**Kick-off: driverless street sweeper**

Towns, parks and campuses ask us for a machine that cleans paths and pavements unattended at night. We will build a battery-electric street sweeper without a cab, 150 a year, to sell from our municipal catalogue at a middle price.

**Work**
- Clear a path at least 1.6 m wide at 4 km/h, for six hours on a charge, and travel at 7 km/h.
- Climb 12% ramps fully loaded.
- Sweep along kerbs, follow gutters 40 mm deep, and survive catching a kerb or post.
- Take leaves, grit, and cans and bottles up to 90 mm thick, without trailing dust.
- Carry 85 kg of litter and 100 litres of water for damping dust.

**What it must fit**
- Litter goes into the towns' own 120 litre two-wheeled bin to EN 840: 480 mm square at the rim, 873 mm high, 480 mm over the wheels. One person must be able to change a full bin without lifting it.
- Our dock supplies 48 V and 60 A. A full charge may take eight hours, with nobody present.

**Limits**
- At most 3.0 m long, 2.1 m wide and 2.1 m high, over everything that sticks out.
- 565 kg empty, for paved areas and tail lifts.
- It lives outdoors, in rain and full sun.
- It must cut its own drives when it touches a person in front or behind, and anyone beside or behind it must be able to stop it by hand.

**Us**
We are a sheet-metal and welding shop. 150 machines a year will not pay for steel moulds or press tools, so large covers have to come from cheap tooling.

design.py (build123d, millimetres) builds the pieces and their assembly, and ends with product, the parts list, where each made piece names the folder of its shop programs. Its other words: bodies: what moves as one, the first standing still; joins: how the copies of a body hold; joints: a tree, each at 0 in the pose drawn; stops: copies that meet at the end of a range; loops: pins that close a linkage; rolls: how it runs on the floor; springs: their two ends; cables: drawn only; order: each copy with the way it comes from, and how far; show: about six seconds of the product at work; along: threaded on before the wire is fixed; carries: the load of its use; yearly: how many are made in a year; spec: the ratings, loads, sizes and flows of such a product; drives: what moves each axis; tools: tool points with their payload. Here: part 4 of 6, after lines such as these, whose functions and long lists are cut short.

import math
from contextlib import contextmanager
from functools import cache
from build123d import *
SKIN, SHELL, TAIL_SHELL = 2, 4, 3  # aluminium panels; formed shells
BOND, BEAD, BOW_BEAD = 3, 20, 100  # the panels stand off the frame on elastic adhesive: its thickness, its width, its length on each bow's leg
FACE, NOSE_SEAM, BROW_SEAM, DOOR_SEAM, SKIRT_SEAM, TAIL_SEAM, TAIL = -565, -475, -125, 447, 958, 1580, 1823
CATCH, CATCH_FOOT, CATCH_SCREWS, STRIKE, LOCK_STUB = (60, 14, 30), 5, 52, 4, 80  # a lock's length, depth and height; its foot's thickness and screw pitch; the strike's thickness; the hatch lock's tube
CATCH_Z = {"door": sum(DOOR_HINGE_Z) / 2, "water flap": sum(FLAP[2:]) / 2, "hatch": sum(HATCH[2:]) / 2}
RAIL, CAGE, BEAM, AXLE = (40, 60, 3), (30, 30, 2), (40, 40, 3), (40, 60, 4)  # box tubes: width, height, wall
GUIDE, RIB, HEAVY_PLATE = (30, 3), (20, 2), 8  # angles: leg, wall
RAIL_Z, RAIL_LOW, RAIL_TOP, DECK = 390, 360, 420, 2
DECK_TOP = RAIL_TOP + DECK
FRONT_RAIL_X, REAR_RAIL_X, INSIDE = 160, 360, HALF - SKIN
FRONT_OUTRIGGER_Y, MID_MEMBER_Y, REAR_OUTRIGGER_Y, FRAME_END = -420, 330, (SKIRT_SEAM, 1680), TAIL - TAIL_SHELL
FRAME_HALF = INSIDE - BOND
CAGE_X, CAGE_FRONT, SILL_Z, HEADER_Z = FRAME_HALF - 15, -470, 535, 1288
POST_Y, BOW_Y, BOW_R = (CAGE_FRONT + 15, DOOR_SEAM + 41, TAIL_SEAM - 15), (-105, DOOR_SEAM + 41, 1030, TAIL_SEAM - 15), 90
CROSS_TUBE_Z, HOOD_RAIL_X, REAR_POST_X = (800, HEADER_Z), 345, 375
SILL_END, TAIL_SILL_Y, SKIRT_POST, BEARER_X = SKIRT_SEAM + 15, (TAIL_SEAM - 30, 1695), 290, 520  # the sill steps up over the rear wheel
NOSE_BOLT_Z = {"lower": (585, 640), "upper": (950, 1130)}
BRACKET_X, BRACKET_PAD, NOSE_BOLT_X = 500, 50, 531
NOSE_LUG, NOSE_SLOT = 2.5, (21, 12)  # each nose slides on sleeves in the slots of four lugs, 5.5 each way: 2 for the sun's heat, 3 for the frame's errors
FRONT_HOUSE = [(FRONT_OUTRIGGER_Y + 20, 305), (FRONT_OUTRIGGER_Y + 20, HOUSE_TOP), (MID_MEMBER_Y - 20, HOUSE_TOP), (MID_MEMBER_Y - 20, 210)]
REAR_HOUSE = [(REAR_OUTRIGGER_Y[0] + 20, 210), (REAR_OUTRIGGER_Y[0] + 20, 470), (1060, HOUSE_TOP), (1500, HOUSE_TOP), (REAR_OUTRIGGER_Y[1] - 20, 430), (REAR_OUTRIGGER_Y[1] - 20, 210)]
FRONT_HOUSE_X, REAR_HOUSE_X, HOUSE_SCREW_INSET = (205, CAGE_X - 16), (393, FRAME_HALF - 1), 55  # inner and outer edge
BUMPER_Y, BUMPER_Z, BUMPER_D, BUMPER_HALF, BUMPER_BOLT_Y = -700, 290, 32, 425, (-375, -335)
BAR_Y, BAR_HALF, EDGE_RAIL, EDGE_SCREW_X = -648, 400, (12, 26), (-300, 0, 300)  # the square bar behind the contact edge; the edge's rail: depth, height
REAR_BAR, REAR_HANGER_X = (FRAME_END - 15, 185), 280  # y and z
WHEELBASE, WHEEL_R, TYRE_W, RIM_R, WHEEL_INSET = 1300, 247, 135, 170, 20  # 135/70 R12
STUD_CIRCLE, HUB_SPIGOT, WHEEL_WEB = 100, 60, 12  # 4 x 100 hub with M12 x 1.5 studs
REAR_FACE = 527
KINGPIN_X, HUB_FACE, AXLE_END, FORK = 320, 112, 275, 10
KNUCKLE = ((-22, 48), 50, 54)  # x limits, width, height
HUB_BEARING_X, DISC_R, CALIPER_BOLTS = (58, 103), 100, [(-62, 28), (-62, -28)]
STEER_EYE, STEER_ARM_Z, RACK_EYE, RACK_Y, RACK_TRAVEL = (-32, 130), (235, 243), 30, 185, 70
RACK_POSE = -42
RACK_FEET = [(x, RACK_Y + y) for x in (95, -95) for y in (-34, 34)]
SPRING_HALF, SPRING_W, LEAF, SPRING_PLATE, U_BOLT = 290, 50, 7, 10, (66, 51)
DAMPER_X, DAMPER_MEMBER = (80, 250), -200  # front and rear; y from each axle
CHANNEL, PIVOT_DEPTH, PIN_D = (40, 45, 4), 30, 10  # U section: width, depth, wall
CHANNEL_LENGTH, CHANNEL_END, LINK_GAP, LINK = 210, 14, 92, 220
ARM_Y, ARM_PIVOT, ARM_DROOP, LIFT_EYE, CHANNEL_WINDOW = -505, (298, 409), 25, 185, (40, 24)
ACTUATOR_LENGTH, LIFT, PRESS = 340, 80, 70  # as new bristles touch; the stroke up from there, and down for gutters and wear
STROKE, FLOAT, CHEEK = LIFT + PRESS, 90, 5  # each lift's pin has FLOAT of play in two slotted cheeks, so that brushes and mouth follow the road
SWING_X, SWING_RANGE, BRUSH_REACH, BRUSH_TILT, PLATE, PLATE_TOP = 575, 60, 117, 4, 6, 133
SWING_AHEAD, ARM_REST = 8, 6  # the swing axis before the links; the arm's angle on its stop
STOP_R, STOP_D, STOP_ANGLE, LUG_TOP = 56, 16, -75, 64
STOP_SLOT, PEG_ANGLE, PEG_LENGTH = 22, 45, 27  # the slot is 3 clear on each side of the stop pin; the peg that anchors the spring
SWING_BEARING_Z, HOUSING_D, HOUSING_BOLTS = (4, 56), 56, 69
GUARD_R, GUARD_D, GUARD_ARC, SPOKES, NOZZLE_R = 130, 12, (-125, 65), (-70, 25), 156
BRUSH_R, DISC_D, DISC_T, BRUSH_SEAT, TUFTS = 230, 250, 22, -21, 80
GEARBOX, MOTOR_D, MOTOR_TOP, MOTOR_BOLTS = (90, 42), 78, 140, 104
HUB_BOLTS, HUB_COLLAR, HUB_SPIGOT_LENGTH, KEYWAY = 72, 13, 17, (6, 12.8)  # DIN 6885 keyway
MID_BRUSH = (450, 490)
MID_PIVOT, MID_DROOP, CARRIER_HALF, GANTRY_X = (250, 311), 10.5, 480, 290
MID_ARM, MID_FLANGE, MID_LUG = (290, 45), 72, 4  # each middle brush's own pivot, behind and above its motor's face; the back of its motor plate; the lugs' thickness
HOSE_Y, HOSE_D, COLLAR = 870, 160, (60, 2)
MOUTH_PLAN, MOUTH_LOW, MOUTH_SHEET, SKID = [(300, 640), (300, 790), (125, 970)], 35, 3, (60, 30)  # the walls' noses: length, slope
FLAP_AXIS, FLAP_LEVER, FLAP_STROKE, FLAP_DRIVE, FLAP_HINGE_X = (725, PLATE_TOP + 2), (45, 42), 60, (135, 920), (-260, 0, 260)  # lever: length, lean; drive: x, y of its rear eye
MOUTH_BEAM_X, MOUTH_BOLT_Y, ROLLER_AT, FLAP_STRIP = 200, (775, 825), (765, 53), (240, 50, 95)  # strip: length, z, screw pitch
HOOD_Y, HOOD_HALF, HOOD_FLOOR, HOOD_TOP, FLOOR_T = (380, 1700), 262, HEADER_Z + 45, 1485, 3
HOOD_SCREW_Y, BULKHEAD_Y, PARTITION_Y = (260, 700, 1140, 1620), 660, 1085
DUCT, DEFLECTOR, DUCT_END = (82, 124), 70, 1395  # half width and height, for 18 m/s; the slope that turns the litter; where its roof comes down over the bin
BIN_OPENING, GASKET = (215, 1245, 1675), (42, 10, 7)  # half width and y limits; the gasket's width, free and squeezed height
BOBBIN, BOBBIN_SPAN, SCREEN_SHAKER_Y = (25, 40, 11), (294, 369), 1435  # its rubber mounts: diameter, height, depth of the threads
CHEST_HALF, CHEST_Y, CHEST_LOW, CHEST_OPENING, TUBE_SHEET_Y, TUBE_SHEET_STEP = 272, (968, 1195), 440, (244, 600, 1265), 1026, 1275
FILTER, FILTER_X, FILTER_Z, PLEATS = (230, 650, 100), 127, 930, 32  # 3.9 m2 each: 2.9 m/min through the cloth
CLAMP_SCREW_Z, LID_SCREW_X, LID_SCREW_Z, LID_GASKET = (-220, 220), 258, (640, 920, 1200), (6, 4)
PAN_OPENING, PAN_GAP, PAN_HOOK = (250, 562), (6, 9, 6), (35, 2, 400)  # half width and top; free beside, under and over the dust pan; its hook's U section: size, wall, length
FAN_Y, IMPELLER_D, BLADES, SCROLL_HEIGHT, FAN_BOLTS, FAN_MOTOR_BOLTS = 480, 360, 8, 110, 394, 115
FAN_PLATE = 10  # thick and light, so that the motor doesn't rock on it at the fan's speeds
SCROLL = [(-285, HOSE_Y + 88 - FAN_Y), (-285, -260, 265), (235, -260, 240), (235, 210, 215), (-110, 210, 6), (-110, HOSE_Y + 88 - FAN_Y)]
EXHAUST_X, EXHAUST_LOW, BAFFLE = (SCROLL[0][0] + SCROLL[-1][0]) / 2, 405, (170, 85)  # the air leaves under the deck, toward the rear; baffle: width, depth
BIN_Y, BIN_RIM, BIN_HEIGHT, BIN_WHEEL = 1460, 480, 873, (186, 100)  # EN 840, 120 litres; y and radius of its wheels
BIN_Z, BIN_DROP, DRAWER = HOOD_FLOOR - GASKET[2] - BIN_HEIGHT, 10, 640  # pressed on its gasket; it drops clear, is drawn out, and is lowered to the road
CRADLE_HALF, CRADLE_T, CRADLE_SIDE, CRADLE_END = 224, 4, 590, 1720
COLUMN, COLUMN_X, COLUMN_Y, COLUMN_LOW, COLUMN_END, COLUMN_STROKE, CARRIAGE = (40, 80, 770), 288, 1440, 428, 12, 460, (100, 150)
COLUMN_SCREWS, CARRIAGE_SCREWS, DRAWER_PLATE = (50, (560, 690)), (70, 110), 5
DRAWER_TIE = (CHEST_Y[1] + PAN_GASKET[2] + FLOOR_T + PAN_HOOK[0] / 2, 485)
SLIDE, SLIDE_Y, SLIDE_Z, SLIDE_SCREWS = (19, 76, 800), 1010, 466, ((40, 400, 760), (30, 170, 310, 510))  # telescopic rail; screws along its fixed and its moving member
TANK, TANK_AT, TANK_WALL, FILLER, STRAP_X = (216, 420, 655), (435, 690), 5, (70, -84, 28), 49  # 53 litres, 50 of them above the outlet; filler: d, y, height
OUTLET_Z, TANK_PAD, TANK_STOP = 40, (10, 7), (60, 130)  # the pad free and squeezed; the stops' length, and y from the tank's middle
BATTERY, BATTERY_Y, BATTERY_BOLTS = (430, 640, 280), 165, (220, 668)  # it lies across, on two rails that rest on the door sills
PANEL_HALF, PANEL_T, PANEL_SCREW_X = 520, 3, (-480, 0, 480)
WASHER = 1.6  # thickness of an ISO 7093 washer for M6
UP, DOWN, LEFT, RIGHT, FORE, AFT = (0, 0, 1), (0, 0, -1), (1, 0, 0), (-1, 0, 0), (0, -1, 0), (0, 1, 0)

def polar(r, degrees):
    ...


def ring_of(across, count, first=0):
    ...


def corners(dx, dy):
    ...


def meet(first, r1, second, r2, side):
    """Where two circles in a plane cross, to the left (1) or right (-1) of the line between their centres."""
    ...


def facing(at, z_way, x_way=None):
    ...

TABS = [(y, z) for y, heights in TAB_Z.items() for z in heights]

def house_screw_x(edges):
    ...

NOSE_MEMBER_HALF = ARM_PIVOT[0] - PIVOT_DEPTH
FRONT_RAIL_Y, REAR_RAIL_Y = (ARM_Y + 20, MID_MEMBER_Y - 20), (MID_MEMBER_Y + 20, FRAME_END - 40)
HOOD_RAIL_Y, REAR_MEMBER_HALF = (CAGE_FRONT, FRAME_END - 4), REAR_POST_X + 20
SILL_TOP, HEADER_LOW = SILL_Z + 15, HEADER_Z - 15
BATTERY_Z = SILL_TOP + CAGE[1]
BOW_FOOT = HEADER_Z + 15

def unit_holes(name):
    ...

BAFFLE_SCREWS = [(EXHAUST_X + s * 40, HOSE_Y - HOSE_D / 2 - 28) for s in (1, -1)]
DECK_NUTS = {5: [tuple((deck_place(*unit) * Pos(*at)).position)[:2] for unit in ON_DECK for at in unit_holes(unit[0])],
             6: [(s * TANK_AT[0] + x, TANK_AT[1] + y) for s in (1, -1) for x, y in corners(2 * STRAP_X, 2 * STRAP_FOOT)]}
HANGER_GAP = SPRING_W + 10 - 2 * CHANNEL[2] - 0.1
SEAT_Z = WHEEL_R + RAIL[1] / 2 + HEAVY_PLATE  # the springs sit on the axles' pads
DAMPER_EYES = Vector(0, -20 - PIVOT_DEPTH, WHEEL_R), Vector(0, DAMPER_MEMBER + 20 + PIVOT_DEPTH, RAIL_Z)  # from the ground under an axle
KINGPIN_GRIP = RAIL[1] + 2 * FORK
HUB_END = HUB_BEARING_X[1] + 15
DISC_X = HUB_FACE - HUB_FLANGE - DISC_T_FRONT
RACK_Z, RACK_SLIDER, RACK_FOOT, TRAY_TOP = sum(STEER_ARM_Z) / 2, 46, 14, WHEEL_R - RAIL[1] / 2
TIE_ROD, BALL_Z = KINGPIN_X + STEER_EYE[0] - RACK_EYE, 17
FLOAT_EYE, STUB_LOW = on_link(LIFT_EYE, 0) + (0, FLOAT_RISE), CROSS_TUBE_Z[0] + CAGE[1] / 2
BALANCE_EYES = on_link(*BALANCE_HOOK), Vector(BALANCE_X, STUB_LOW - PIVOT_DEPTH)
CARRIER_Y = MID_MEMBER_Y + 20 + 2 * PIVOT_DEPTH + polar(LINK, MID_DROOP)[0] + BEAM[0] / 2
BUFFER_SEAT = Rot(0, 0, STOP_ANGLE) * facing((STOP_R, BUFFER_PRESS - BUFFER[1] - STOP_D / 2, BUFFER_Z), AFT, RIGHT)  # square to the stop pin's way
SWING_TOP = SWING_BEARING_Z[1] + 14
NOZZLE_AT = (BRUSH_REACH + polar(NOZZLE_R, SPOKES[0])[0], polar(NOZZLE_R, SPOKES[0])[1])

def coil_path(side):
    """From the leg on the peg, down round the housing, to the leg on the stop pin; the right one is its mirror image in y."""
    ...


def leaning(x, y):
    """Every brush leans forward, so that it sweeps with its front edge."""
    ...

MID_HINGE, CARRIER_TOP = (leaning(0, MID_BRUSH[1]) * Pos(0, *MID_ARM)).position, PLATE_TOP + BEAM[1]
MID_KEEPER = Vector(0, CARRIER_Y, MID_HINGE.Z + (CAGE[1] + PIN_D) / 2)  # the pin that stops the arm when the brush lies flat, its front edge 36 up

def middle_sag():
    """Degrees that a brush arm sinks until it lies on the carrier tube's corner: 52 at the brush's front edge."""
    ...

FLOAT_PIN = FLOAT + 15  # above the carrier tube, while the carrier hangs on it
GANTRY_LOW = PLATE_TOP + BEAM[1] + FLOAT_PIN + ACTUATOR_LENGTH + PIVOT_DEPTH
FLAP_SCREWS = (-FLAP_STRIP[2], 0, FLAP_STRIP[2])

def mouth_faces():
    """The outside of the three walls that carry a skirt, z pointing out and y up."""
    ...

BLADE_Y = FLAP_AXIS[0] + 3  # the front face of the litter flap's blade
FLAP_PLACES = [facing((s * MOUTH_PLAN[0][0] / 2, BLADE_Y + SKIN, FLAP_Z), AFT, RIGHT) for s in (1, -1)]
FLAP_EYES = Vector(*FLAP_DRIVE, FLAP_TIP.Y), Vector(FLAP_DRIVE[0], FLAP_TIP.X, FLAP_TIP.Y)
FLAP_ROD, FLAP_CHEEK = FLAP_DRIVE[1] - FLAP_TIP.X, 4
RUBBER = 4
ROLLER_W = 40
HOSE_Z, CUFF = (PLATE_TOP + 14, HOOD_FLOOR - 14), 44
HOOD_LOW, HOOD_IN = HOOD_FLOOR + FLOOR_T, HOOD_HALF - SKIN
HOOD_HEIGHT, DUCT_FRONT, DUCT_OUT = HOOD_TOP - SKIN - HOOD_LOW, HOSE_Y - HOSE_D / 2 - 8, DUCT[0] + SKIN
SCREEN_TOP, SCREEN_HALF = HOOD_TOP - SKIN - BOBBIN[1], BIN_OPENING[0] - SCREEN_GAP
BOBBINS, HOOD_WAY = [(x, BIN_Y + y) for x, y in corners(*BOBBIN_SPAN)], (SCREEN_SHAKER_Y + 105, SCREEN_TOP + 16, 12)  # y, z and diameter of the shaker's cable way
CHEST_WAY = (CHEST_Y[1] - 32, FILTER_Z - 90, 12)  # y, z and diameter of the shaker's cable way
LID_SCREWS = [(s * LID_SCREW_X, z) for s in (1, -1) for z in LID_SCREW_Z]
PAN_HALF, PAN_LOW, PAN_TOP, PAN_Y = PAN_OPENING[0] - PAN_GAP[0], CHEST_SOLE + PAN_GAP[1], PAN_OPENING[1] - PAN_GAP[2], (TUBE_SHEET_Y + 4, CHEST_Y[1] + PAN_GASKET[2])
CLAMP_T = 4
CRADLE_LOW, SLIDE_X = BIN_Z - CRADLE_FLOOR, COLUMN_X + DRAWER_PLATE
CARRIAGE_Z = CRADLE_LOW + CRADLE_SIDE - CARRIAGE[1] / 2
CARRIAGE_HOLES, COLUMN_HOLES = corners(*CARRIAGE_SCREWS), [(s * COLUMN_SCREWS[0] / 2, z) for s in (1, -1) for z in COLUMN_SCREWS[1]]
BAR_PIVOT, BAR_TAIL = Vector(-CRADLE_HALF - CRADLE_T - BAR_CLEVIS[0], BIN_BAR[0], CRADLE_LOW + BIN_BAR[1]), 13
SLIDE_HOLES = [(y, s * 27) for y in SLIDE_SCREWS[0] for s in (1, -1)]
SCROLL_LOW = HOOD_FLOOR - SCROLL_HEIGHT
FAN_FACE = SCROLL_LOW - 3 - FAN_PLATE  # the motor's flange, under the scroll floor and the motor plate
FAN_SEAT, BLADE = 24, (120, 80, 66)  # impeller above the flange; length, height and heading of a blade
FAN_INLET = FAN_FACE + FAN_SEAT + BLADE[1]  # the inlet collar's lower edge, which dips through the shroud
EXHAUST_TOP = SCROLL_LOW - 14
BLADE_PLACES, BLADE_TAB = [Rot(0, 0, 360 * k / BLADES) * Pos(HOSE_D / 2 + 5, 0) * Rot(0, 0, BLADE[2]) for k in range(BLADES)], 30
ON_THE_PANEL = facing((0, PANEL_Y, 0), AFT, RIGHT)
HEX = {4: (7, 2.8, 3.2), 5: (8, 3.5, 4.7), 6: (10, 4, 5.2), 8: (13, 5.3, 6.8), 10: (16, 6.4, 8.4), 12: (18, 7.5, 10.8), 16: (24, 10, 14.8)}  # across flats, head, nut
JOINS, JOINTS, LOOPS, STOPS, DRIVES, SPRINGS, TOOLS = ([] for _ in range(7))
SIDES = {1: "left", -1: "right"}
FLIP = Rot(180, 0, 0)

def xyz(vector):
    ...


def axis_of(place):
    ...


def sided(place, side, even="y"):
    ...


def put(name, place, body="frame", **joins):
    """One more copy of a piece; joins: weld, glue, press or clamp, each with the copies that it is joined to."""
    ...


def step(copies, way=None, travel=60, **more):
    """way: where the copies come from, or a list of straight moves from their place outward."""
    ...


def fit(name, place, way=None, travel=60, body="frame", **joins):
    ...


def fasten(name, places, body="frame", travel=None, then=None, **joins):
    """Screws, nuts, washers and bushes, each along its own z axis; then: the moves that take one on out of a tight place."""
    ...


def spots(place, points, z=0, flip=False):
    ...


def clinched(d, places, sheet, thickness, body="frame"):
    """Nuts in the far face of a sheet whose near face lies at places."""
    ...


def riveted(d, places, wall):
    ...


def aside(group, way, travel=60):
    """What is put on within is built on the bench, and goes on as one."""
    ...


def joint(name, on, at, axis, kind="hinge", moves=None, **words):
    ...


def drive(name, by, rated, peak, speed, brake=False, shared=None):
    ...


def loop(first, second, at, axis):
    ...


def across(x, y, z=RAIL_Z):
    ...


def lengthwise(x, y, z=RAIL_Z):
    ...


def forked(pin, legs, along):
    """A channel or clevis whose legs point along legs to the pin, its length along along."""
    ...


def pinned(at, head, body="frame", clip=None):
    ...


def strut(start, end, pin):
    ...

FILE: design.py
# ---------------------------------------------------------------- the welded frame
def chassis():
    middle = fit("Middle member", across(-FRAME_HALF, MID_MEMBER_Y))
    front = {s: fit("Front rail", lengthwise(s * FRONT_RAIL_X, FRONT_RAIL_Y[0]), UP, weld=[middle]) for s in SIDES}
    rear = {s: fit("Rear rail", lengthwise(s * REAR_RAIL_X, REAR_RAIL_Y[0]), UP, weld=[middle]) for s in SIDES}
    nose = fit("Nose member", across(-NOSE_MEMBER_HALF, ARM_Y), UP, weld=front.values())
    end = fit("Rear member", across(-REAR_MEMBER_HALF, FRAME_END - 20), UP, weld=rear.values())
    frame = {"middle": middle, "nose": nose, "end": end, ("rail", 0): front, ("rail", WHEELBASE): rear}
    for y, name, x in ((0, "Front", FRONT_RAIL_X), (WHEELBASE, "Rear", REAR_RAIL_X)):
        rails = frame["rail", y]
        frame["damper", y] = fit(f"{name} cross member", across(20 - x, y + DAMPER_MEMBER), UP, weld=rails.values())
        for s in SIDES:
            for dy in (-SPRING_HALF, SPRING_HALF):
                fit("Spring hanger", forked((s * x, y + dy, RAIL_LOW - PIVOT_DEPTH), DOWN, AFT), DOWN, weld=[rails[s]])
            fit("Clevis", forked(DAMPER_EYES[1] + (s * DAMPER_X[y > 0], y, 0), AFT, UP), AFT, weld=[frame["damper", y]])
    for s in SIDES:
        for name, x, y, holes, rail in (("Front", FRONT_RAIL_X, FRONT_OUTRIGGER_Y, AFT, front), ("Rear", REAR_RAIL_X, REAR_OUTRIGGER_Y[0], AFT, rear), ("Rear", REAR_RAIL_X, REAR_OUTRIGGER_Y[1], FORE, rear)):
            frame[s, y] = fit(f"{name} outrigger", facing((s * (x + 20), y, RAIL_Z), (s, 0, 0), holes), UP, weld=[rail[s]])
        frame[s, MID_MEMBER_Y] = middle
        for pivot, legs, member in ((front_pivot(s), (s, 0, 0), nose), (middle_pivot(s), AFT, middle)):
            fit("Link channel", forked(pivot - (0, 0, LINK_GAP + CHANNEL_END), legs, UP), legs, weld=[member])
        for y in BUMPER_BOLT_Y:
            fit("Crush tube", facing((s * (FRONT_RAIL_X - RAIL[0] / 2), y, RAIL_Z), (s, 0, 0)), (s, 0, 0), weld=[front[s]])
    bearers = [fit("Tank bearer", lengthwise(s * BEARER_X, MID_MEMBER_Y + 20, RAIL_TOP - 15), UP, weld=[middle, frame[s, REAR_OUTRIGGER_Y[0]]]) for s in SIDES]
    frame["hangers"] = hangers = [fit("Bumper hanger", Pos(s * REAR_HANGER_X, REAR_BAR[0], REAR_BAR[1] + 15), DOWN, weld=[end]) for s in SIDES]
    fit("Bumper bar", across(-BAR_HALF, *REAR_BAR), DOWN, weld=hangers)
    with aside("deck", UP):
        frame["deck"] = deck = fit("Deck", Pos(0, 0, RAIL_TOP), weld=[middle, end, *bearers, *front.values(), *rear.values()])
        for d, points in DECK_NUTS.items():
            clinched(d, spots(Pos(), points, DECK_TOP), deck, DECK)
        clinched(5, spots(Pos(), BAFFLE_SCREWS, RAIL_TOP, True), deck, DECK)
    posts = [fit("Gantry post", Pos(s * GANTRY_X, CARRIER_Y, DECK_TOP), UP, weld=[deck]) for s in SIDES]
    beam = fit("Gantry beam", across(-GANTRY_X - 15, CARRIER_Y, GANTRY_LOW + 15), UP, weld=posts)
    fit("Clevis", forked(MID_LIFT[0], DOWN, AFT), DOWN, weld=[beam])
    for s in SIDES:
        fit("Slide bracket", sided(Pos(SLIDE_X + SLIDE[0], SLIDE_Y + SLIDE[2] / 2, DECK_TOP), s), UP, weld=[deck])
        for dy in (TANK_STOP[1], -TANK_STOP[1]):  # the sill holds each tank on its other side
            fit("Tank stop", sided(facing((TANK_AT[0] - TANK[0] / 2 - 2, TANK_AT[1] + dy, DECK_TOP), AFT, RIGHT), s, "z"), UP, weld=[deck])
    return frame


def cage_side(frame, s):
    """Returns the header. The skirts' tabs lie on the outriggers, and on stubs above and below them."""
    x, inner = s * CAGE_X, s * (CAGE_X - CAGE[0])
    upper = [fit("Sill stub", Pos(x, y, RAIL_TOP), UP, weld=[frame[s, y]]) for y in (FRONT_OUTRIGGER_Y, MID_MEMBER_Y, REAR_OUTRIGGER_Y[0])]
    lower = [fit("Sill stub", Pos(x, y, RAIL_LOW) * FLIP, DOWN, weld=[frame[s, y]]) for y in REAR_OUTRIGGER_Y]
    frame[s, "sill"] = sill = fit("Sill", lengthwise(x, CAGE_FRONT, SILL_Z), UP, weld=upper)
    seam = fit("Skirt post", Pos(x, DOOR_SEAM, SILL_Z - 15) * FLIP, DOWN, weld=[sill])
    stub = fit("Sill stub", Pos(inner, REAR_OUTRIGGER_Y[1], RAIL_TOP), UP, weld=[frame[s, REAR_OUTRIGGER_Y[1]]])
    tail_sill = fit("Tail sill", lengthwise(inner, TAIL_SILL_Y[0], SILL_Z), UP, weld=[stub])
    posts = [fit(name, Pos(x, y, SILL_TOP), UP, weld=[sill]) for name, y in zip(("Front post", "Side post"), POST_Y)]
    posts.append(fit("Corner post", Pos(x, POST_Y[2], SILL_Z - 15), UP, weld=[tail_sill]))
    arch = fit("Arch sill", lengthwise(x, SILL_END - CAGE[1], SILL_TOP + 15), UP, weld=[sill, posts[2]])
    header = fit("Side rail", lengthwise(x, CAGE_FRONT, HEADER_Z), UP, weld=posts)
    frame[s, "posts"], frame[s, "flank"] = posts, [sill, arch, header, *posts[1:]]
    bearers = [upper[0], frame[s, FRONT_OUTRIGGER_Y], seam, seam, upper[2], lower[0], frame[s, REAR_OUTRIGGER_Y[1]], lower[1]]
    for at, bearer in zip(TABS, bearers):
        fit("Skirt tab", across(s * (INSIDE - BOND / 2), *at), (s, 0, 0), weld=[bearer])
    for z in (z for heights in NOSE_BOLT_Z.values() for z in heights):
        fit("Nose lug", sided(upright(CAGE_FRONT - NOSE_LUG / 2, z) * Pos(NOSE_BOLT_X, 0), s), FORE, weld=posts[:1])
    frame[s, "lock stub"] = fit("Lock stub", Pos(x, POST_Y[2] - CAGE[1], CATCH_Z["hatch"] - LOCK_STUB / 2), FORE, weld=posts[2:])
    return header


def cage(frame):
    heads = {s: cage_side(frame, s) for s in SIDES}
    ends = [frame[s, "posts"][0] for s in SIDES], heads.values()
    cross = [fit("Cross tube", across(15 - CAGE_X, POST_Y[0], z), FORE, weld=to) for z, to in zip(CROSS_TUBE_Z, ends)]
    for tube, z in zip(cross, CROSS_TUBE_Z):
        riveted(5, spots(ON_THE_PANEL, [(x, z) for x in PANEL_SCREW_X], -PANEL_T), tube)
    for y in (BATTERY_Y + s * BATTERY_BOLTS[0] / 2 for s in SIDES):
        posts = [fit("Battery post", Pos(s * FRONT_RAIL_X, y, DECK_TOP), UP, weld=[frame["deck"]]) for s in SIDES]
        rail = fit("Battery rail", across(-CAGE_X, y, BATTERY_Z - 15), UP, weld=posts + [frame[s, "sill"] for s in SIDES])
        riveted(8, [Pos(s * BATTERY_BOLTS[1] / 2, y, BATTERY_Z) for s in SIDES], rail)
    for s in SIDES:
        frame[s, "rear post"] = post = fit("Rear post", Pos(s * REAR_POST_X, FRAME_END - 15, RAIL_TOP), UP, weld=[frame["end"]])
        outriggers = [fit("Hood outrigger", sided(across(HOOD_RAIL_X - 15, y, HEADER_Z), s), UP, weld=[heads[s]]) for y in POST_Y[1:]]
        rail = fit("Hood rail", lengthwise(s * HOOD_RAIL_X, HOOD_RAIL_Y[0], HOOD_FLOOR - 15), UP, weld=[post, cross[1], *outriggers])
        riveted(5, [Pos(s * HOOD_RAIL_X, y, HOOD_FLOOR) for y in HOOD_SCREW_Y], rail)
        for top in (front_lift(s)[0], in_link_plane(s, BALANCE_EYES[1])):
            stub = fit("Actuator stub", lengthwise(top.X, ARM_Y - 26, STUB_LOW + 15), UP, weld=[cross[0]])
            fit("Clevis", forked(top, DOWN, LEFT), DOWN, weld=[stub])
    frame["bows"] = [fit("Roof bow", Pos(0, y, BOW_FOOT), UP, weld=heads.values()) for y in BOW_Y]


def wheel_houses(frame):
    for s in SIDES:
        for name, profile, edges, members in (("Front", FRONT_HOUSE, FRONT_HOUSE_X, (FRONT_OUTRIGGER_Y, MID_MEMBER_Y)), ("Rear", REAR_HOUSE, REAR_HOUSE_X, REAR_OUTRIGGER_Y)):
            ends = [[facing((s * x, y, RAIL_Z), out) for x in house_screw_x(edges)] for y, out in ((profile[0][0], AFT), (profile[-1][0], FORE))]
            for places, y in zip(ends, members):
                riveted(6, places, frame[s, y])
            with aside(f"{SIDES[s]} {name.lower()} wheel house", DOWN, 360):
                house = fit(f"{name} wheel house", Pos(s * sum(edges) / 2, 0, 0))
                fit(f"{name} house wall", across(s * (edges[0] - SKIN / 2), 0, 0), (-s, 0, 0), weld=[house])
            fasten("Button screw M6x16", [place * Pos(0, 0, SKIN) for places in ends for place in places])


# ---------------------------------------------------------------- axles, steering and wheels
def steering(side):
    """The knuckle's place with x pointing out, and the tie rod's two eyes."""
    kingpin, rack_eye = Vector(side * KINGPIN_X, 0), Vector(RACK_POSE + side * RACK_EYE, STEER_EYE[1])
    arm = Vector(side * STEER_EYE[0], STEER_EYE[1])
    eye = meet(kingpin, arm.length, rack_eye, TIE_ROD, -side)
    turn = math.degrees(math.atan2(arm.cross(eye - kingpin).Z, arm.dot(eye - kingpin)))
    return Pos(kingpin.X, 0, WHEEL_R) * Rot(0, 0, turn) * Rot(0, 90 - 90 * side, 0), rack_eye, eye


def bearing(number, place, inner_body, outer_body, housing):
    step([put(f"Inner ring {number}", place, inner_body), put(f"Outer ring {number}", place, outer_body, press=[housing])], axis_of(place), 30)


def front_corner(side, beam):
    place, out = steering(side)[0], (side, 0, 0)
    axis, upright = place * facing((0, 0, 0), LEFT, AFT), Pos(side * KINGPIN_X, 0, WHEEL_R)
    knuckle, wheel = f"{SIDES[side]} knuckle", f"{SIDES[side]} front wheel"
    for way in (1, -1):
        fit("Fork plate", upright * Pos(0, 0, way * (RAIL[1] + FORK) / 2) * Rot(0, 0, 90 - 90 * side), (0, 0, way), weld=[beam])
    with aside(knuckle, out, 80):
        body = fit("Knuckle", place, body=knuckle)
        fit("Spindle", axis, axis_of(axis), body=knuckle, weld=[body])
        fit("Steering arm", place * Pos(0, 0, side * (RACK_Z - WHEEL_R)), Plane(place).y_dir, body=knuckle, weld=[body])
        fit("Caliper bracket", axis * Pos(0, 0, KNUCKLE[0][1] - 4), -Plane(place).y_dir, body=knuckle, weld=[body])
        fasten("Kingpin bush", [upright * turn * Pos(0, 0, KNUCKLE[2] / 2) for turn in (Rot(), FLIP)], knuckle, press=[body])
    fasten("Kingpin", [upright * Pos(0, 0, KINGPIN_GRIP / 2)], travel=110)
    fasten("Washer M16", [upright * FLIP * Pos(0, 0, KINGPIN_GRIP / 2)], travel=30)
    fasten("Lock nut M16", [upright * FLIP * Pos(0, 0, KINGPIN_GRIP / 2 + 3)], travel=30)
    with aside(f"{SIDES[side]} hub", axis_of(axis), 110):
        hub = fit("Front hub", axis, body=wheel)
        bearing(6205, axis * Pos(0, 0, HUB_BEARING_X[0] + 15) * FLIP, knuckle, wheel, hub)
        fit("Hub spacer", axis * Pos(0, 0, HUB_BEARING_X[0] + 15), axis_of(axis), body=knuckle)
        bearing(6205, axis * Pos(0, 0, HUB_BEARING_X[1]), knuckle, wheel, hub)
        fit("Brake disc", axis * Pos(0, 0, DISC_X), -axis_of(axis), body=wheel)
        fasten("Wheel stud", spots(axis, ring_of(STUD_CIRCLE, 4, 45), DISC_X, True), wheel, 45, press=[hub])
    fasten("Hub washer", [axis * Pos(0, 0, HUB_END)], knuckle, 30)
    fasten("Lock nut M16", [axis * Pos(0, 0, HUB_END + PLATE)], knuckle, 30)
    fit("Caliper", place, -Plane(place).y_dir, body=knuckle)
    fasten("Bolt M8x20", spots(axis, CALIPER_BOLTS, KNUCKLE[0][1] - 8, True), knuckle)
    joint(knuckle, "frame", upright.position, UP)
    joint(wheel, knuckle, (axis * Pos(0, 0, HUB_FACE)).position, axis_of(axis) * side)
    return axis * Pos(0, 0, HUB_FACE)


def steering_gear():
    centre, level = Pos(0, RACK_Y, RACK_Z), Vector(0, 0, STEER_ARM_Z[1] + BALL_Z)
    under = lambda eye: Pos(eye.X, eye.Y, STEER_ARM_Z[0]) * FLIP
    with aside("steering gear", UP, 40):
        unit = [put("Steering unit", centre), put("Rack", centre * Pos(RACK_POSE, 0), "rack")]
        step(unit)
        for s, side in SIDES.items():
            _, inner, outer = steering(s)
            rod = f"{side} tie rod"
            step([put("Tie rod", facing(inner + level, UP, outer - inner), rod), put("Ball stud", Pos(inner + level), "rack"), put("Ball stud", Pos(outer + level), f"{side} knuckle")], UP, 30)
            fasten("Lock nut M10", [under(inner)], "rack")
            joint(rod, "rack", inner + level, UP)
            loop(rod, f"{side} knuckle", outer + level, UP)
    fasten("Bolt M8x20", spots(Pos(), RACK_FEET, TRAY_TOP - PLATE, True))
    for s, side in SIDES.items():
        fasten("Lock nut M10", [under(steering(s)[2])], f"{side} knuckle")
    ends = [-RACK_TRAVEL - RACK_POSE, RACK_TRAVEL - RACK_POSE]
    joint("steering", "frame", centre.position, LEFT, "slide", "rack", range=ends)
    STOPS.extend({"joint": "steering", "at": end, "between": unit} for end in ends)
    drive("steering", unit, 2400, 4800, 60)


def springs_on(y, x):
    for s in SIDES:
        seat = Pos(s * x, y, SEAT_Z)
        fit("Leaf spring", seat, UP)
        fit("Hanger sleeve", across(s * x - HANGER_GAP / 2, y - SPRING_HALF, RAIL_LOW - PIVOT_DEPTH), (s, 0, 0))
        fit("Spring plate", seat * Pos(0, 0, 3 * LEAF + SPRING_PLATE / 2), UP)
        for dx in (U_BOLT[0] / 2, -U_BOLT[0] / 2):
            fit("U-bolt", seat * Pos(dx, 0, -RAIL[1] - HEAVY_PLATE), DOWN, 120)
        fasten("Lock nut M10", spots(seat, corners(*U_BOLT), 3 * LEAF + SPRING_PLATE))


def buffers(frame):
    for y, x in ((0, FRONT_RAIL_X), (WHEELBASE, REAR_RAIL_X)):
        for s in SIDES:
            place = Pos(s * x, y, RAIL_LOW) * FLIP
            riveted(8, [place], frame["rail", y][s])
            fasten("Bump stop", [place])


def hang_axle(y, x, damper_x, pins):
    for s in SIDES:
        fit("Hanger sleeve", across(s * x - HANGER_GAP / 2, y + SPRING_HALF, RAIL_LOW - PIVOT_DEPTH), DOWN, 30)  # keeps the slipper in its hanger
        for dy in (-SPRING_HALF, SPRING_HALF):
            eye = facing((s * x, y + dy, RAIL_LOW - PIVOT_DEPTH), (-s, 0, 0))
            fasten("Bolt M10x75", [eye * Pos(0, 0, SPRING_W / 2 + 5)])
            fasten("Lock nut M10", [eye * FLIP * Pos(0, 0, SPRING_W / 2 + 5)])
        low, high = (eye + (s * damper_x, y, 0) for eye in DAMPER_EYES)
        fit("Damper", strut(low, high, LEFT), DOWN, 200)
        for eye in (low, high):
            pinned(eye, (s * pins, 0, 0), clip=DOWN)


def axles():
    """Returns the wheels' seats."""
    with aside("front axle", DOWN, 200):
        beam = fit("Axle beam", across(-AXLE_END, 0, WHEEL_R))
        fit("Rack tray", Pos(0, 0, TRAY_TOP - PLATE / 2), DOWN, weld=[beam])
        for s in SIDES:
            fit("Clevis", forked(DAMPER_EYES[0] + (s * DAMPER_X[0], 0, 0), FORE, UP), FORE, weld=[beam])
            fit("Spring pad", Pos(s * FRONT_RAIL_X, 0, SEAT_Z - HEAVY_PLATE / 2), UP, weld=[beam])
        seats = {f"{SIDES[s]} front wheel": front_corner(s, beam) for s in SIDES}
        steering_gear()
        springs_on(0, FRONT_RAIL_X)
    hang_axle(0, FRONT_RAIL_X, DAMPER_X[0], -1)
    with aside("rear axle", DOWN, 200):
        unit = [put("Transaxle", Pos(0, WHEELBASE, WHEEL_R))]
        for s in SIDES:
            wheel = f"{SIDES[s]} rear wheel"
            seats[wheel] = facing((s * REAR_FACE, WHEELBASE, WHEEL_R), (s, 0, 0), AFT)
            unit.append(put("Half shaft", seats[wheel], wheel))
            joint(wheel, "frame", seats[wheel].position, LEFT)
            drive(wheel, [unit[0], unit[-1]], 160, 400, 516, True, f"{SIDES[-s]} rear wheel")  # 12 N m through 28:1, shared by the differential
        step(unit)
        springs_on(WHEELBASE, REAR_RAIL_X)
    hang_axle(WHEELBASE, REAR_RAIL_X, DAMPER_X[1], 1)
    return seats


def wheels(seats):
    tyres = []
    for wheel, seat in seats.items():
        tyres.append([wheel, put("Tyre", seat, wheel)])
        step([put("Rim", seat, wheel), tyres[-1][1]], axis_of(seat), 260)
        fasten("Wheel nut", spots(seat, ring_of(STUD_CIRCLE, 4, 45), WHEEL_WEB), wheel, 30)
    return tyres


# ---------------------------------------------------------------- brushes
def front_pivot(side):
    return Vector(side * ARM_PIVOT[0], ARM_Y, ARM_PIVOT[1])


def middle_pivot(side):
    return Vector(side * MID_PIVOT[0], MID_MEMBER_Y + 20 + PIVOT_DEPTH, MID_PIVOT[1])


def drooping(out, droop):
    run, fall = polar(1, droop)
    return Vector(out) * run - Vector(UP) * fall


def in_link_plane(side, point):
    return Vector(side * point.X, ARM_Y, point.Y)


def front_lift(side):
    """The two eyes of a front actuator."""
    low = in_link_plane(side, FLOAT_EYE)
    rise = STUB_LOW - PIVOT_DEPTH - low.Z
    return low + (-side * math.sqrt(ACTUATOR_LENGTH ** 2 - rise ** 2), 0, rise), low


MID_LIFT = Vector(0, CARRIER_Y, GANTRY_LOW - PIVOT_DEPTH), Vector(0, CARRIER_Y, PLATE_TOP + BEAM[1] + FLOAT_PIN)


def link(body, pivot, along, pin):
    place = facing(pivot, pin, along)
    tube = fit("Link", place, body=body)
    fasten("Link bush", spots(place, [(0, 0), (LINK, 0)]), body, 34, press=[tube])
    joint(body, "frame", pivot, pin)
    return tube


LIFT_UNIT = ("Actuator", "Actuator rod"), (-PRESS, LIFT), (1000, 1500, 15)  # pieces, stroke, and newtons rated and peak with speed
FLAP_UNIT = ("Flap actuator", "Flap rod"), (0, FLAP_STROKE), (150, 250, 60)


def actuator(name, eyes, pin, driven, way, travel, on="frame", kind=LIFT_UNIT, **words):
    place, case, rod, (pieces, ends, rating) = strut(*eyes, pin), f"{name} actuator", f"{name} rod", kind
    unit = [put(piece, place, body) for piece, body in zip(pieces, (case, rod))]
    step(unit, way, travel)
    joint(case, on, eyes[0], pin)
    joint(name, case, eyes[1], -axis_of(place), "slide", rod, range=list(ends), **words)
    STOPS.extend({"joint": name, "at": end, "between": unit} for end in ends)
    loop(rod, driven, eyes[1], pin)
    drive(name, unit, *rating, True)  # its screw locks itself; there is no separate brake


def floating(name, on, at, axis, clip, cheek):
    """A lift's pin at the top of its slots: the actuator only holds the load up, and the ground may lift it further."""
    pin = pinned(at, axis, name, clip)
    joint(name, on, at, DOWN, "turn-slide", about=axis, range={"slide": [0, FLOAT]}, holds_by="load")
    STOPS.extend({"joint": f"{name}.slide", "at": end, "between": [pin, cheek]} for end in (0, FLOAT))


def keyed_hub(place, seat, body):
    """The hub on a motor's shaft, drawn against its shoulder by the end screw."""
    hub = fit("Drive hub", place * Pos(0, 0, seat), -axis_of(place), 40, body)
    end = place * Pos(0, 0, seat - HUB_SPIGOT_LENGTH) * FLIP
    fasten("Large washer M8", [end], body)
    fasten("Bolt M8x16", [end * Pos(0, 0, 2)], body)
    return hub


def brush_drive(name, place, carrier, side):
    unit = [put("Gear motor", place, carrier), put("Brush shaft", place, name)]
    step(unit, axis_of(place))
    fasten("Cap screw M6x50", spots(place, ring_of(MOTOR_BOLTS, 4, 45), GEARBOX[1]), carrier)
    keyed_hub(place, BRUSH_SEAT, name)
    joint(name, carrier, place.position, axis_of(place) * -side)
    drive(name, unit, 6.4, 16, 720)  # 0.32 N m through 25:1
    return {name: place * Pos(0, 0, BRUSH_SEAT)}


def brushes(seats):
    for name, seat in seats.items():
        disc = put("Brush disc", seat, name)
        step([disc, put("Bristles", seat, name)], -axis_of(seat), 30)
        fasten("Large washer M8", spots(seat, ring_of(HUB_BOLTS, 4, 45), -DISC_T, True), name)
        fasten("Bolt M8x35", spots(seat, ring_of(HUB_BOLTS, 4, 45), -DISC_T - 2, True), name)
        TOOLS.append({"on": disc, "at": xyz((seat * Pos(0, 0, -DISC_T)).position), "payload_kg": 2})  # wet dirt in the bristles


SWING = leaning(SWING_X, ARM_Y - SWING_AHEAD)
MID_MOTORS = {s: leaning(s * MID_BRUSH[0], MID_BRUSH[1]) for s in SIDES}


def swing_arm(side, carrier, lug):
    swing, arm = sided(SWING, side), f"{SIDES[side]} arm"
    up, at = axis_of(swing), lambda place, even="y": sided(SWING * Rot(0, 0, ARM_REST) * place, side, even)
    fit("Buffer tab", sided(SWING * BUFFER_SEAT * Pos(0, 0, -HEAVY_PLATE / 2), side, "x"), -up, body=carrier, weld=[lug])
    buffer, = fasten("Bump stop", [sided(SWING * BUFFER_SEAT, side)], carrier)
    with aside(f"{arm} housing", up, 80):
        housing = fit("Swing housing", swing, body=carrier)
        bearing(6204, swing * Pos(0, 0, SWING_BEARING_Z[0] + 14) * FLIP, arm, carrier, housing)
        fit("Swing spacer", swing * Pos(0, 0, SWING_BEARING_Z[0] + 14), up, body=arm)
        bearing(6204, swing * Pos(0, 0, SWING_BEARING_Z[1]), arm, carrier, housing)
    spring = fit(f"{SIDES[side].title()} arm spring", swing, -up, body=carrier)
    with aside(arm, -up, 160):
        plate = fit("Swing arm", at(Pos(0, 0, -PLATE / 2), "z"), body=arm)
        fit("Guard", at(Pos(BRUSH_REACH, 0, GUARD_D / 2) * Rot(0, 0, GUARD_ARC[0]), "z"), up, body=arm, weld=[plate])
        pin = fit("Stop pin", at(Pos(*polar(STOP_R, STOP_ANGLE - ARM_REST))), up, body=arm, weld=[plate])
        fit("Swing shaft", swing, up, body=arm)
        fasten("Large washer M8", [swing * Pos(0, 0, -PLATE) * FLIP], arm)
        fasten("Bolt M8x16", [swing * Pos(0, 0, -PLATE - 2) * FLIP], arm)
        fasten("Nozzle", [at(Pos(*NOZZLE_AT))], arm)
        seat = brush_drive(f"{SIDES[side]} front brush", at(Pos(BRUSH_REACH, 0)), arm, side)
    fasten("Large washer M8", [swing * Pos(0, 0, SWING_TOP)], arm)
    bolt = fasten("Bolt M8x16", [swing * Pos(0, 0, SWING_TOP + 2)], arm)
    fasten("Magnet", [swing * Pos(0, 0, SWING_TOP + 2 + HEX[8][1])], arm, glue=bolt)
    fit("Angle sensor", swing * Pos(0, 0, SWING_TOP), up, body=carrier)
    fasten("Cap screw M6x16", spots(swing, ring_of(HOUSING_BOLTS, 3), SWING_TOP + 4), carrier)
    joint(arm, carrier, swing.position, up * side, range=[0, SWING_RANGE])
    STOPS.extend({"joint": arm, "at": end, "between": [pin, stop]} for end, stop in ((0, buffer), (SWING_RANGE, lug)))
    fixed, moving = (xyz((swing * Pos(tip)).position) for tip in coil_path(side)[2:])
    SPRINGS.append({"copy": spring, "from": [carrier, fixed], "to": [arm, moving]})
    return seat


def front_arm(side):
    name, out, pivot, lower = SIDES[side], Vector(side, 0, 0), front_pivot(side), Vector(0, 0, -LINK_GAP)
    along, eyes, hooks = drooping(out, ARM_DROOP), front_lift(side), [in_link_plane(side, eye) for eye in BALANCE_EYES]
    carrier, upper_link, lower_link, far = f"{name} carrier", f"{name} upper link", f"{name} lower link", pivot + along * LINK
    with aside(lower_link, out):
        link(lower_link, pivot + lower, along, FORE)
    pinned(pivot + lower, FORE, clip=out)
    with aside(upper_link, out):
        tube = link(upper_link, pivot, along, FORE)
        cheeks = [fit("Float cheek", facing(eyes[1] + (0, s * (CAGE[0] + CHEEK) / 2, 0), (0, -side, 0), out), (0, s, 0), body=upper_link, weld=[tube]) for s in SIDES]
    pinned(pivot, FORE, clip=out)
    with aside(carrier, out):
        upright = fit("Link channel", forked(far + (0, 0, CHANNEL_END), -out, DOWN), body=carrier)
        lug = fit("Swing lug", sided(SWING * Pos(0, 0, LUG_TOP - HEAVY_PLATE / 2), side, "z"), out, body=carrier, weld=[upright])
        fit("Spring peg", sided(SWING * Pos(*polar(STOP_R, PEG_ANGLE)), side), axis_of(SWING), body=carrier, weld=[lug])
        seat = swing_arm(side, carrier, lug)
    for at in (far, far + lower):
        pinned(at, FORE, carrier, -out)
    joint(carrier, upper_link, far, FORE)
    loop(lower_link, carrier, far + lower, FORE)
    spring = fit("Balance spring", strut(*hooks, FORE), out, 250)  # it carries all but 35 N of the arm, and all but 50 with the pin at the slots' lower end
    pinned(hooks[0], FORE, upper_link, -out)
    pinned(hooks[1], FORE, clip=DOWN)
    SPRINGS.append({"copy": spring, "from": [upper_link, xyz(hooks[0])], "to": ["frame", xyz(hooks[1])]})
    actuator(f"{name} lift", eyes, (0, -side, 0), f"{name} float", out, 120, after={f"{name} float.slide": 0})
    pinned(eyes[0], FORE, clip=DOWN)
    floating(f"{name} float", upper_link, eyes[1], FORE, out, cheeks[0])
    return seat


def rubbers(name, places, body):
    for place in places:
        fit(name, place * Pos(0, 0, RUBBER / 2), axis_of(place), body=body)
        fit("Clamp strip", place * Pos(0, 0, RUBBER + SKIN / 2), axis_of(place), body=body)
        fasten("Button screw M5x12", spots(place, [(u, 0) for u in FLAP_SCREWS], RUBBER + SKIN), body)

def litter_flap(carrier, top):
    flap, cheeks = "litter flap", [FLAP_DRIVE[0] + s * (CHANNEL[0] - FLAP_CHEEK) / 2 for s in SIDES]
    with aside(flap, FORE, 150):
        blade = fit("Flap blade", facing((0, BLADE_Y + SKIN / 2, 0), FORE, LEFT), body=flap)
        clinched(5, [place * Pos(u, 0) for place in FLAP_PLACES for u in FLAP_SCREWS], blade, SKIN, flap)
        for x in cheeks:
            fit("Flap lever", across(x, 0, 0), FORE, body=flap, weld=[blade])
        for x in FLAP_HINGE_X:
            step([put("Flap hinge", Pos(x, *FLAP_AXIS), carrier, weld=[top]), put("Flap leaf", Pos(x, *FLAP_AXIS), flap, weld=[blade])], FORE)
    rubbers("Mouth flap", FLAP_PLACES, flap)
    for x in cheeks:
        fit("Flap lug", across(x, FLAP_EYES[0].Y, FLAP_EYES[0].Z), UP, body=carrier, weld=[top])
    joint(flap, carrier, (0, *FLAP_AXIS), RIGHT)
    actuator("flap lift", FLAP_EYES, LEFT, flap, UP, 60, carrier, FLAP_UNIT)
    for eye, body in zip(FLAP_EYES, (carrier, flap)):
        pinned(eye, LEFT, body, UP)


def mouth(carrier):
    top = fit("Mouth top", Pos(0, 0, PLATE_TOP - SKIN / 2), body=carrier)
    with aside("mouth wall", AFT, 120):
        wall = fit("Mouth wall", Pos(), body=carrier, weld=[top])
        clinched(5, [place * Pos(u, 0) for place in mouth_faces() for u in FLAP_SCREWS], wall, MOUTH_SHEET, carrier)
    collar = fit("Collar", Pos(0, HOSE_Y, PLATE_TOP - SKIN), UP, body=carrier, weld=[top])
    litter_flap(carrier, top)
    rubbers("Mouth skirt", mouth_faces(), carrier)
    for s, side in SIDES.items():
        place = facing((s * (MOUTH_PLAN[0][0] + MOUTH_SHEET), *ROLLER_AT), (s, 0, 0))
        step([put("Roller sleeve", place, carrier), put("Roller", place, f"{side} roller")], (s, 0, 0))
        fasten("Bolt M10x55", [place * Pos(0, 0, ROLLER_W)], carrier)
        fasten("Lock nut M10", [place * FLIP * Pos(0, 0, MOUTH_SHEET)], carrier)
        joint(f"{side} roller", carrier, (place * Pos(0, 0, ROLLER_W / 2)).position, LEFT)
    return collar


def middle_arm(side, carrier, tube):
    """The brush rests on the road by its own weight, whatever the mouth does; as the carrier rises, its tube picks the arm up."""
    arm, place, out = f"{SIDES[side]} middle arm", MID_MOTORS[side], Vector(side, 0, 0)
    pivot = MID_HINGE + out * MID_BRUSH[0]
    with aside(arm, UP, 100):
        beam = fit("Brush arm", place * lengthwise(0, MID_FLANGE, MID_ARM[1]), body=arm)
        fit("Motor plate", place, FORE, body=arm, weld=[beam])
        fasten("Link bush", [facing(pivot, out)], arm, 34, press=[beam])
    pinned(pivot, out, carrier, AFT)
    keeper = pinned(MID_KEEPER + out * MID_BRUSH[0], out, carrier, UP)
    joint(arm, carrier, pivot, LEFT, range=[-BRUSH_TILT, middle_sag()], holds_by="load", after={"middle lift": 60, "middle float.slide": 0})
    STOPS.extend({"joint": arm, "at": end, "between": [beam, other]} for end, other in ((-BRUSH_TILT, keeper), (middle_sag(), tube)))
    return brush_drive(f"{SIDES[side]} middle brush", place, arm, side)


def middle_lift(hood_collar):
    carrier, along, seats, pivots = "middle carrier", drooping(AFT, MID_DROOP), {}, {}
    with aside("hose", DOWN, 1200):
        low, high = (0, HOSE_Y, HOSE_Z[0] + CUFF), (0, HOSE_Y, HOSE_Z[1] - CUFF)
        hose, cuffs = put("Hose", Pos(low)), [put("Hose cuff", Pos(high), press=[hood_collar]), put("Hose cuff", Pos(0, HOSE_Y, HOSE_Z[0]), carrier)]
        step([hose, *cuffs])
        fit("Hose clamp", Pos(0, HOSE_Y, HOSE_Z[1] - 28), UP, clamp=cuffs[:1])
        fit("Hose clamp", Pos(0, HOSE_Y, HOSE_Z[0] + 16), DOWN, body=carrier, clamp=cuffs[1:])
    SPRINGS.append({"copy": hose, "from": ["frame", high], "to": [carrier, low]})  # a hose whose wire helix shortens as the mouth rises; it carries no load
    actuator("middle lift", MID_LIFT, RIGHT, "middle float", DOWN, 460, after={"middle float.slide": 0})  # the carrier hangs at the top of its slots
    pinned(MID_LIFT[0], LEFT, clip=DOWN)
    with aside(carrier, DOWN, 220):
        tube = fit("Carrier tube", across(-CARRIER_HALF, CARRIER_Y, PLATE_TOP + BEAM[1] / 2), body=carrier)
        cheeks = [fit("Lift cheek", across(s * (CHANNEL[0] - CHEEK) / 2, CARRIER_Y, PLATE_TOP + BEAM[1]), UP, body=carrier, weld=[tube]) for s in SIDES]
        for s in SIDES:
            beam = fit("Mouth beam", lengthwise(s * MOUTH_BEAM_X, CARRIER_Y + BEAM[0] / 2, PLATE_TOP + BEAM[1] / 2), AFT, body=carrier, weld=[tube])
            fasten("Crush tube", [Pos(s * MOUTH_BEAM_X, y, PLATE_TOP) for y in MOUTH_BOLT_Y], carrier, 45, weld=[beam])
            for dx in (CHANNEL[0] - MID_LUG, MID_LUG - CHANNEL[0]):
                fit("Brush lug", across(s * MID_BRUSH[0] + dx / 2, CARRIER_Y + BEAM[0] / 2, CARRIER_TOP), AFT, body=carrier, weld=[tube])
            fit("Link channel", forked(middle_pivot(s) + along * LINK + (0, 0, CHANNEL_END), FORE, DOWN), FORE, body=carrier, weld=[tube])
        with aside("mouth", DOWN, 80):
            JOINS.append([cuffs[1], mouth(carrier), "press"])
        bolts = [(s * MOUTH_BEAM_X, y) for s in SIDES for y in MOUTH_BOLT_Y]
        fasten("Bolt M10x55", spots(Pos(), bolts, PLATE_TOP + BEAM[1]), carrier)
        fasten("Lock nut M10", spots(Pos(), bolts, PLATE_TOP - SKIN, True), carrier)
        for s, side in SIDES.items():
            for level, drop in (("upper", 0), ("lower", LINK_GAP)):
                body = f"{side} middle {level} link"
                pivots[body] = middle_pivot(s) - (0, 0, drop)
                with aside(body, FORE):
                    link(body, pivots[body], along, LEFT)
                pinned(pivots[body] + along * LINK, (s, 0, 0), carrier, FORE)
            seats |= middle_arm(s, carrier, tube)
    for k, (body, pivot) in enumerate(pivots.items()):
        pinned(pivot, (math.copysign(1, pivot.X), 0, 0), clip=AFT)
        if k:
            loop(body, carrier, pivot + along * LINK, LEFT)
        else:
            joint(carrier, body, pivot + along * LINK, LEFT)
    floating("middle float", carrier, MID_LIFT[1], LEFT, AFT, cheeks[0])
    return seats


# ---------------------------------------------------------------- hood, fan, tanks and electrics
def fan():
    place = facing((0, FAN_Y, FAN_FACE), DOWN, LEFT)
    with aside("fan", DOWN, 120):
        unit = [put("Fan motor", place), put("Fan shaft", place, "fan")]
        step(unit)
        fit("Fan plate", Pos(0, FAN_Y, FAN_FACE), UP)
        fasten("Cap screw M8x22", spots(place, ring_of(FAN_MOTOR_BOLTS, 4, 45), -FAN_PLATE, True))
        keyed_hub(place, -FAN_SEAT, "fan")
        seat = Pos(0, FAN_Y, FAN_FACE + FAN_SEAT)
        with aside("impeller", UP):
            disc = fit("Impeller disc", seat, body="fan")
            blades = [put("Impeller blade", seat * blade * Pos(0, 0, 3) * Rot(90, 0, 0), "fan", weld=[disc]) for blade in BLADE_PLACES]
            step(blades, UP)
            fit("Impeller shroud", seat * Pos(0, 0, 3 + BLADE[1]), UP, body="fan", weld=blades)
        fasten("Cap screw M8x12", spots(seat, ring_of(HUB_BOLTS, 4, 45), 3), "fan")
    fasten("Cap screw M6x20", spots(place, ring_of(FAN_BOLTS, 6)))
    joint("fan", "frame", place.position, DOWN)
    drive("fan", unit, 5.5, 14, 21000)


def mount_unit(name, place):
    fit(name, place, axis_of(place))
    fasten("Button screw M5x10", spots(place, unit_holes(name), 3))


def upright(y, z=0):
    """A sheet across the body; its z looks forward."""
    return facing((0, y, z), FORE, LEFT)


FILTER_SEAT = facing((0, TUBE_SHEET_Y, FILTER_Z), AFT, LEFT)
LID_SEAT = facing((0, CHEST_Y[1], 0), AFT, RIGHT)
CLAMP_SCREWS = [(0, z) for z in CLAMP_SCREW_Z]


def chest(floor):
    with aside("chest", DOWN):
        shell = fit("Chest shell", Pos(), weld=[floor])
        sole = fit("Chest floor", Pos(0, 0, CHEST_LOW + SKIN / 2), DOWN, weld=[shell])
        with aside("tube sheet", AFT, 200):
            sheet = fit("Tube sheet", Pos(), weld=[shell, sole, floor])
            clinched(6, spots(FILTER_SEAT, CLAMP_SCREWS), sheet, FLOOR_T)
        with aside("chest frame", AFT):
            rim = fit("Chest frame", LID_SEAT * Pos(0, 0, -FLOOR_T / 2), weld=[shell, sole, floor])
            clinched(6, spots(LID_SEAT, LID_SCREWS), rim, FLOOR_T)
    return shell, rim


def filters(shell, rim):
    """With the drawer out, eight star screws free lid, clamp and filters."""
    fasten(f"Grommet {CHEST_WAY[2]}", [facing((CHEST_HALF, *CHEST_WAY[:2]), LEFT)], travel=6, press=[shell])
    for s in SIDES:
        fit("Filter", FILTER_SEAT * Pos(s * FILTER_X, 0), AFT, 200)
    face = FILTER_SEAT * Pos(0, 0, FILTER[2] + CLAMP_T)
    with aside("filter clamp", AFT, 100):
        clamp = fit("Filter clamp", face * Pos(0, 0, -CLAMP_T / 2))
        clinched(5, spots(face * Rot(0, 0, 90), unit_holes("Filter shaker")), clamp, CLAMP_T)
        mount_unit("Filter shaker", face * Rot(0, 0, 90))
    fasten("Star screw M6x115", spots(face, CLAMP_SCREWS))
    fit("Lid gasket", LID_SEAT * Pos(0, 0, LID_GASKET[0] / 2), AFT, glue=[rim])
    fit("Pan gasket", LID_SEAT, AFT, glue=[rim])
    fit("Chest lid", LID_SEAT * Pos(0, 0, LID_GASKET[1] + FLOOR_T / 2), AFT)
    fasten("Star screw M6x20", spots(LID_SEAT, LID_SCREWS, LID_GASKET[1] + FLOOR_T))


def leaf_screen(cover):
    top, shaker = Pos(0, 0, SCREEN_TOP), Pos(0, SCREEN_SHAKER_Y, SCREEN_TOP) * Rot(0, 0, 180)
    fasten(f"Grommet {HOOD_WAY[2]}", [facing((HOOD_HALF, *HOOD_WAY[:2]), LEFT)], travel=6, press=[cover])
    step([put("Rubber mount", place) for place in spots(top, BOBBINS)], DOWN, 170)
    fasten("Large washer M6", spots(Pos(), BOBBINS, HOOD_TOP))
    fasten("Button screw M6x12", spots(Pos(), BOBBINS, HOOD_TOP + WASHER))
    with aside("leaf screen", DOWN, 170):
        cage = fit("Leaf screen", top * Pos(0, BIN_Y))
        clinched(5, spots(shaker, unit_holes("Screen shaker")), cage, SKIN)
        mount_unit("Screen shaker", shaker)
    fasten("Star screw M6x12", spots(top, BOBBINS, -SKIN, True))


def hood():
    """Returns the collars of the suction hose and of the exhaust hose."""
    with aside("hood", AFT, 2000):
        floor = fit("Hood floor", Pos(0, 0, HOOD_FLOOR + FLOOR_T / 2))
        suction = fit("Hood collar", Pos(0, HOSE_Y, HOOD_LOW - COLLAR[0]), DOWN, weld=[floor])
        fit("Hood collar", Pos(0, FAN_Y, FAN_INLET), UP, weld=[floor])
        scroll = fit("Scroll", Pos(0, FAN_Y, SCROLL_LOW), DOWN, weld=[floor])
        with aside("scroll floor", DOWN):
            plate = fit("Scroll floor", Pos(0, FAN_Y, SCROLL_LOW - 1.5), weld=[scroll])
            clinched(6, spots(facing((0, FAN_Y, SCROLL_LOW - 3), DOWN, LEFT), ring_of(FAN_BOLTS, 6)), plate, 3)
            exhaust = fit("Hood collar", Pos(EXHAUST_X, HOSE_Y, SCROLL_LOW - COLLAR[0]), DOWN, weld=[plate])
        fit("Scroll end", upright(FAN_Y + SCROLL[0][1] + SKIN / 2, SCROLL_LOW), AFT, weld=[scroll, plate, floor])
        sides = [fit("Duct side", across(s * (DUCT[0] + SKIN / 2), 0, HOOD_LOW), UP, weld=[floor]) for s in SIDES]
        deflector = fit("Deflector", Pos(0, 0, HOOD_LOW), UP, 200, weld=[floor, *sides])
        fit("Duct end", upright(DUCT_END + 1.5 * SKIN, HOOD_LOW), AFT, weld=[deflector, *sides])
        walls = [fit("Partition", upright(PARTITION_Y, HOOD_LOW), UP, 200, weld=[floor, deflector, *sides]), fit("Hood bulkhead", upright(BULKHEAD_Y, HOOD_LOW), UP, weld=[floor])]
        cover = fit("Hood cover", Pos(), UP, 200, weld=[floor, *walls])
        for y, way in ((HOOD_Y[0] + SKIN / 2, FORE), (HOOD_Y[1] - SKIN / 2, AFT)):
            fit("Hood end", upright(y, HOOD_LOW), way, weld=[floor, cover])
        welded = chest(floor)
        slope = facing((0, DUCT_FRONT + DEFLECTOR / 2, HOOD_LOW + DUCT[1] - DEFLECTOR / 2), (0, 1, -1), LEFT)
        fit("Wear liner", slope * Pos(0, 0, RUBBER / 2), [axis_of(slope) * 20, (0, 490, 0), (0, 0, -200)], glue=[deflector])  # along the tunnel
        way_out = [(60, 0, 0), (0, -180, 0), (110, 0, 0), (0, 0, -150)]  # through the impeller's opening
        fit("Silencer pad", across(SCROLL[0][0] + 5, FAN_Y + 180, SCROLL_LOW + SCROLL_HEIGHT / 2), way_out, glue=[scroll])
        fit("Bin gasket", Pos(0, 0, HOOD_FLOOR - GASKET[1]), DOWN, glue=[floor])
        filters(*welded)
        leaf_screen(cover)
        fan()
    fasten("Button screw M5x12", [Pos(s * HOOD_RAIL_X, y, HOOD_LOW) for s in SIDES for y in HOOD_SCREW_Y])
    return suction, exhaust


def exhaust_hose(collar):
    """The impeller lies a metre from its mouth, beyond an arm's reach of 850 (ISO 13857)."""
    with aside("exhaust hose", DOWN, 900):
        hose = fit("Exhaust hose", Pos(EXHAUST_X, HOSE_Y, EXHAUST_LOW), press=[collar])
        fit("Hose clamp", Pos(EXHAUST_X, HOSE_Y, EXHAUST_TOP - 28) * Rot(0, 0, 90), UP, clamp=[hose])
    fit("Exhaust baffle", Pos(EXHAUST_X, 0, RAIL_TOP), DOWN)
    fasten("Button screw M5x10", spots(Pos(), BAFFLE_SCREWS, RAIL_TOP - SKIN, True))


BIN_DOWN = CARRIAGE_Z - CARRIAGE[1] / 2 - COLUMN_LOW - COLUMN_END  # the cradle lies on the road


def dust_pan():
    """Returns its hook."""
    with aside("dust pan", UP, 100):
        pan = fit("Dust pan", Pos(), body="dust pan")
        fit("Pan front", upright(PAN_Y[0] + SKIN / 2), FORE, body="dust pan", weld=[pan])
        plate = fit("Pan plate", Pos(), AFT, body="dust pan", weld=[pan])
        return fit("Pan hook", facing((0, DRAWER_TIE[0], DRAWER_TIE[1] + CAGE[1] / 2 + PAN_HOOK[1]), LEFT, FORE), AFT, body="dust pan", weld=[plate])


def drawer():
    """The two columns lower the bin off its gasket; it is drawn out by hand, and they set it down behind the tail. Returns what the bin and its bar stop on."""
    outward = lambda s, x, points: [facing((s * x, y, z), (s, 0, 0)) for y, z in points]
    inward = lambda s, x, points: [place * FLIP for place in outward(s, x, points)]
    with aside("drawer", AFT, 900):
        tie = fit("Drawer tie", across(-COLUMN_X, *DRAWER_TIE), body="drawer")
        for s in SIDES:
            fit("Drawer side", across(s * (COLUMN_X + DRAWER_PLATE / 2), 0, 0), (s, 0, 0), body="drawer", weld=[tie])
        for s in SIDES:
            place = sided(Pos(SLIDE_X, SLIDE_Y, SLIDE_Z), s, "z")
            rail = [put("Slide rail", place), put("Slide runner", place, "drawer")]
            step(rail, (s, 0, 0))
            fasten("Button screw M6x12", inward(s, COLUMN_X, [(SLIDE_Y + y, SLIDE_Z) for y in SLIDE_SCREWS[1]]), "drawer")
            column = [put("Lift column", sided(Pos(COLUMN_X, COLUMN_Y, COLUMN_LOW), s), "drawer"), put("Lift carriage", sided(Pos(COLUMN_X, COLUMN_Y, CARRIAGE_Z), s), "cradle")]
            step(column, (-s, 0, 0))
            fasten("Button screw M6x16", outward(s, SLIDE_X, [(COLUMN_Y + y, z) for y, z in COLUMN_HOLES]), "drawer")
        with aside("cradle", AFT, 600):
            cradle = fit("Cradle", Pos(0, 0, CRADLE_LOW), body="cradle")
            sides = [fit("Cradle side", across(s * (CRADLE_HALF + CRADLE_T / 2), 0, CRADLE_LOW), (-s, 0, 0), body="cradle", weld=[cradle]) for s in SIDES]
            forks = [fit("Bar clevis", sided(forked(BAR_PIVOT, AFT, RIGHT), -s, "x"), (s, 0, 0), body="cradle", weld=[plate]) for s, plate in zip(SIDES, sides)]
        for s in SIDES:
            fasten("Button screw M6x16", inward(s, CRADLE_HALF, [(COLUMN_Y + y, CARRIAGE_Z + z) for y, z in CARRIAGE_HOLES]), "cradle")
        hook = dust_pan()
    for s in SIDES:
        fasten("Button screw M6x12", outward(s, SLIDE_X + SLIDE[0] + 3, [(SLIDE_Y + y, SLIDE_Z + z) for y, z in SLIDE_HOLES]))
    ends = [BIN_DOWN - COLUMN_STROKE, BIN_DOWN]  # they stop rising by their current as the gasket is squeezed, whatever the bin's height
    joint("drawer", "frame", (0, COLUMN_Y, SLIDE_Z), AFT, "slide", range=[0, DRAWER], holds_by=rail, after={"rear door": 90, "bin lift": BIN_DROP})
    joint("bin lift", "drawer", (0, COLUMN_Y, CARRIAGE_Z), DOWN, "slide", "cradle", range=ends, after={"rear door": 90, "drawer": DRAWER})
    STOPS.extend({"joint": name, "at": end, "between": unit} for name, unit, limits in (("drawer", rail, (0, DRAWER)), ("bin lift", column, ends)) for end in limits)
    drive("bin lift", column, 2000, 3000, 25, True)  # both columns together; their screws lock themselves, and going down they stop at the least resistance
    TOOLS.append({"on": cradle, "at": [0, BIN_Y, BIN_Z], "payload_kg": 87})
    joint("dust pan", "drawer", (0, *DRAWER_TIE), UP, "slide", range=[0, 100], comes_out=True, loose=True, after={"rear door": 90, "drawer": DRAWER, "bin lift": BIN_DOWN})
    STOPS.append({"joint": "dust pan", "at": 0, "between": [hook, tie]})
    return cradle, sides[0], forks
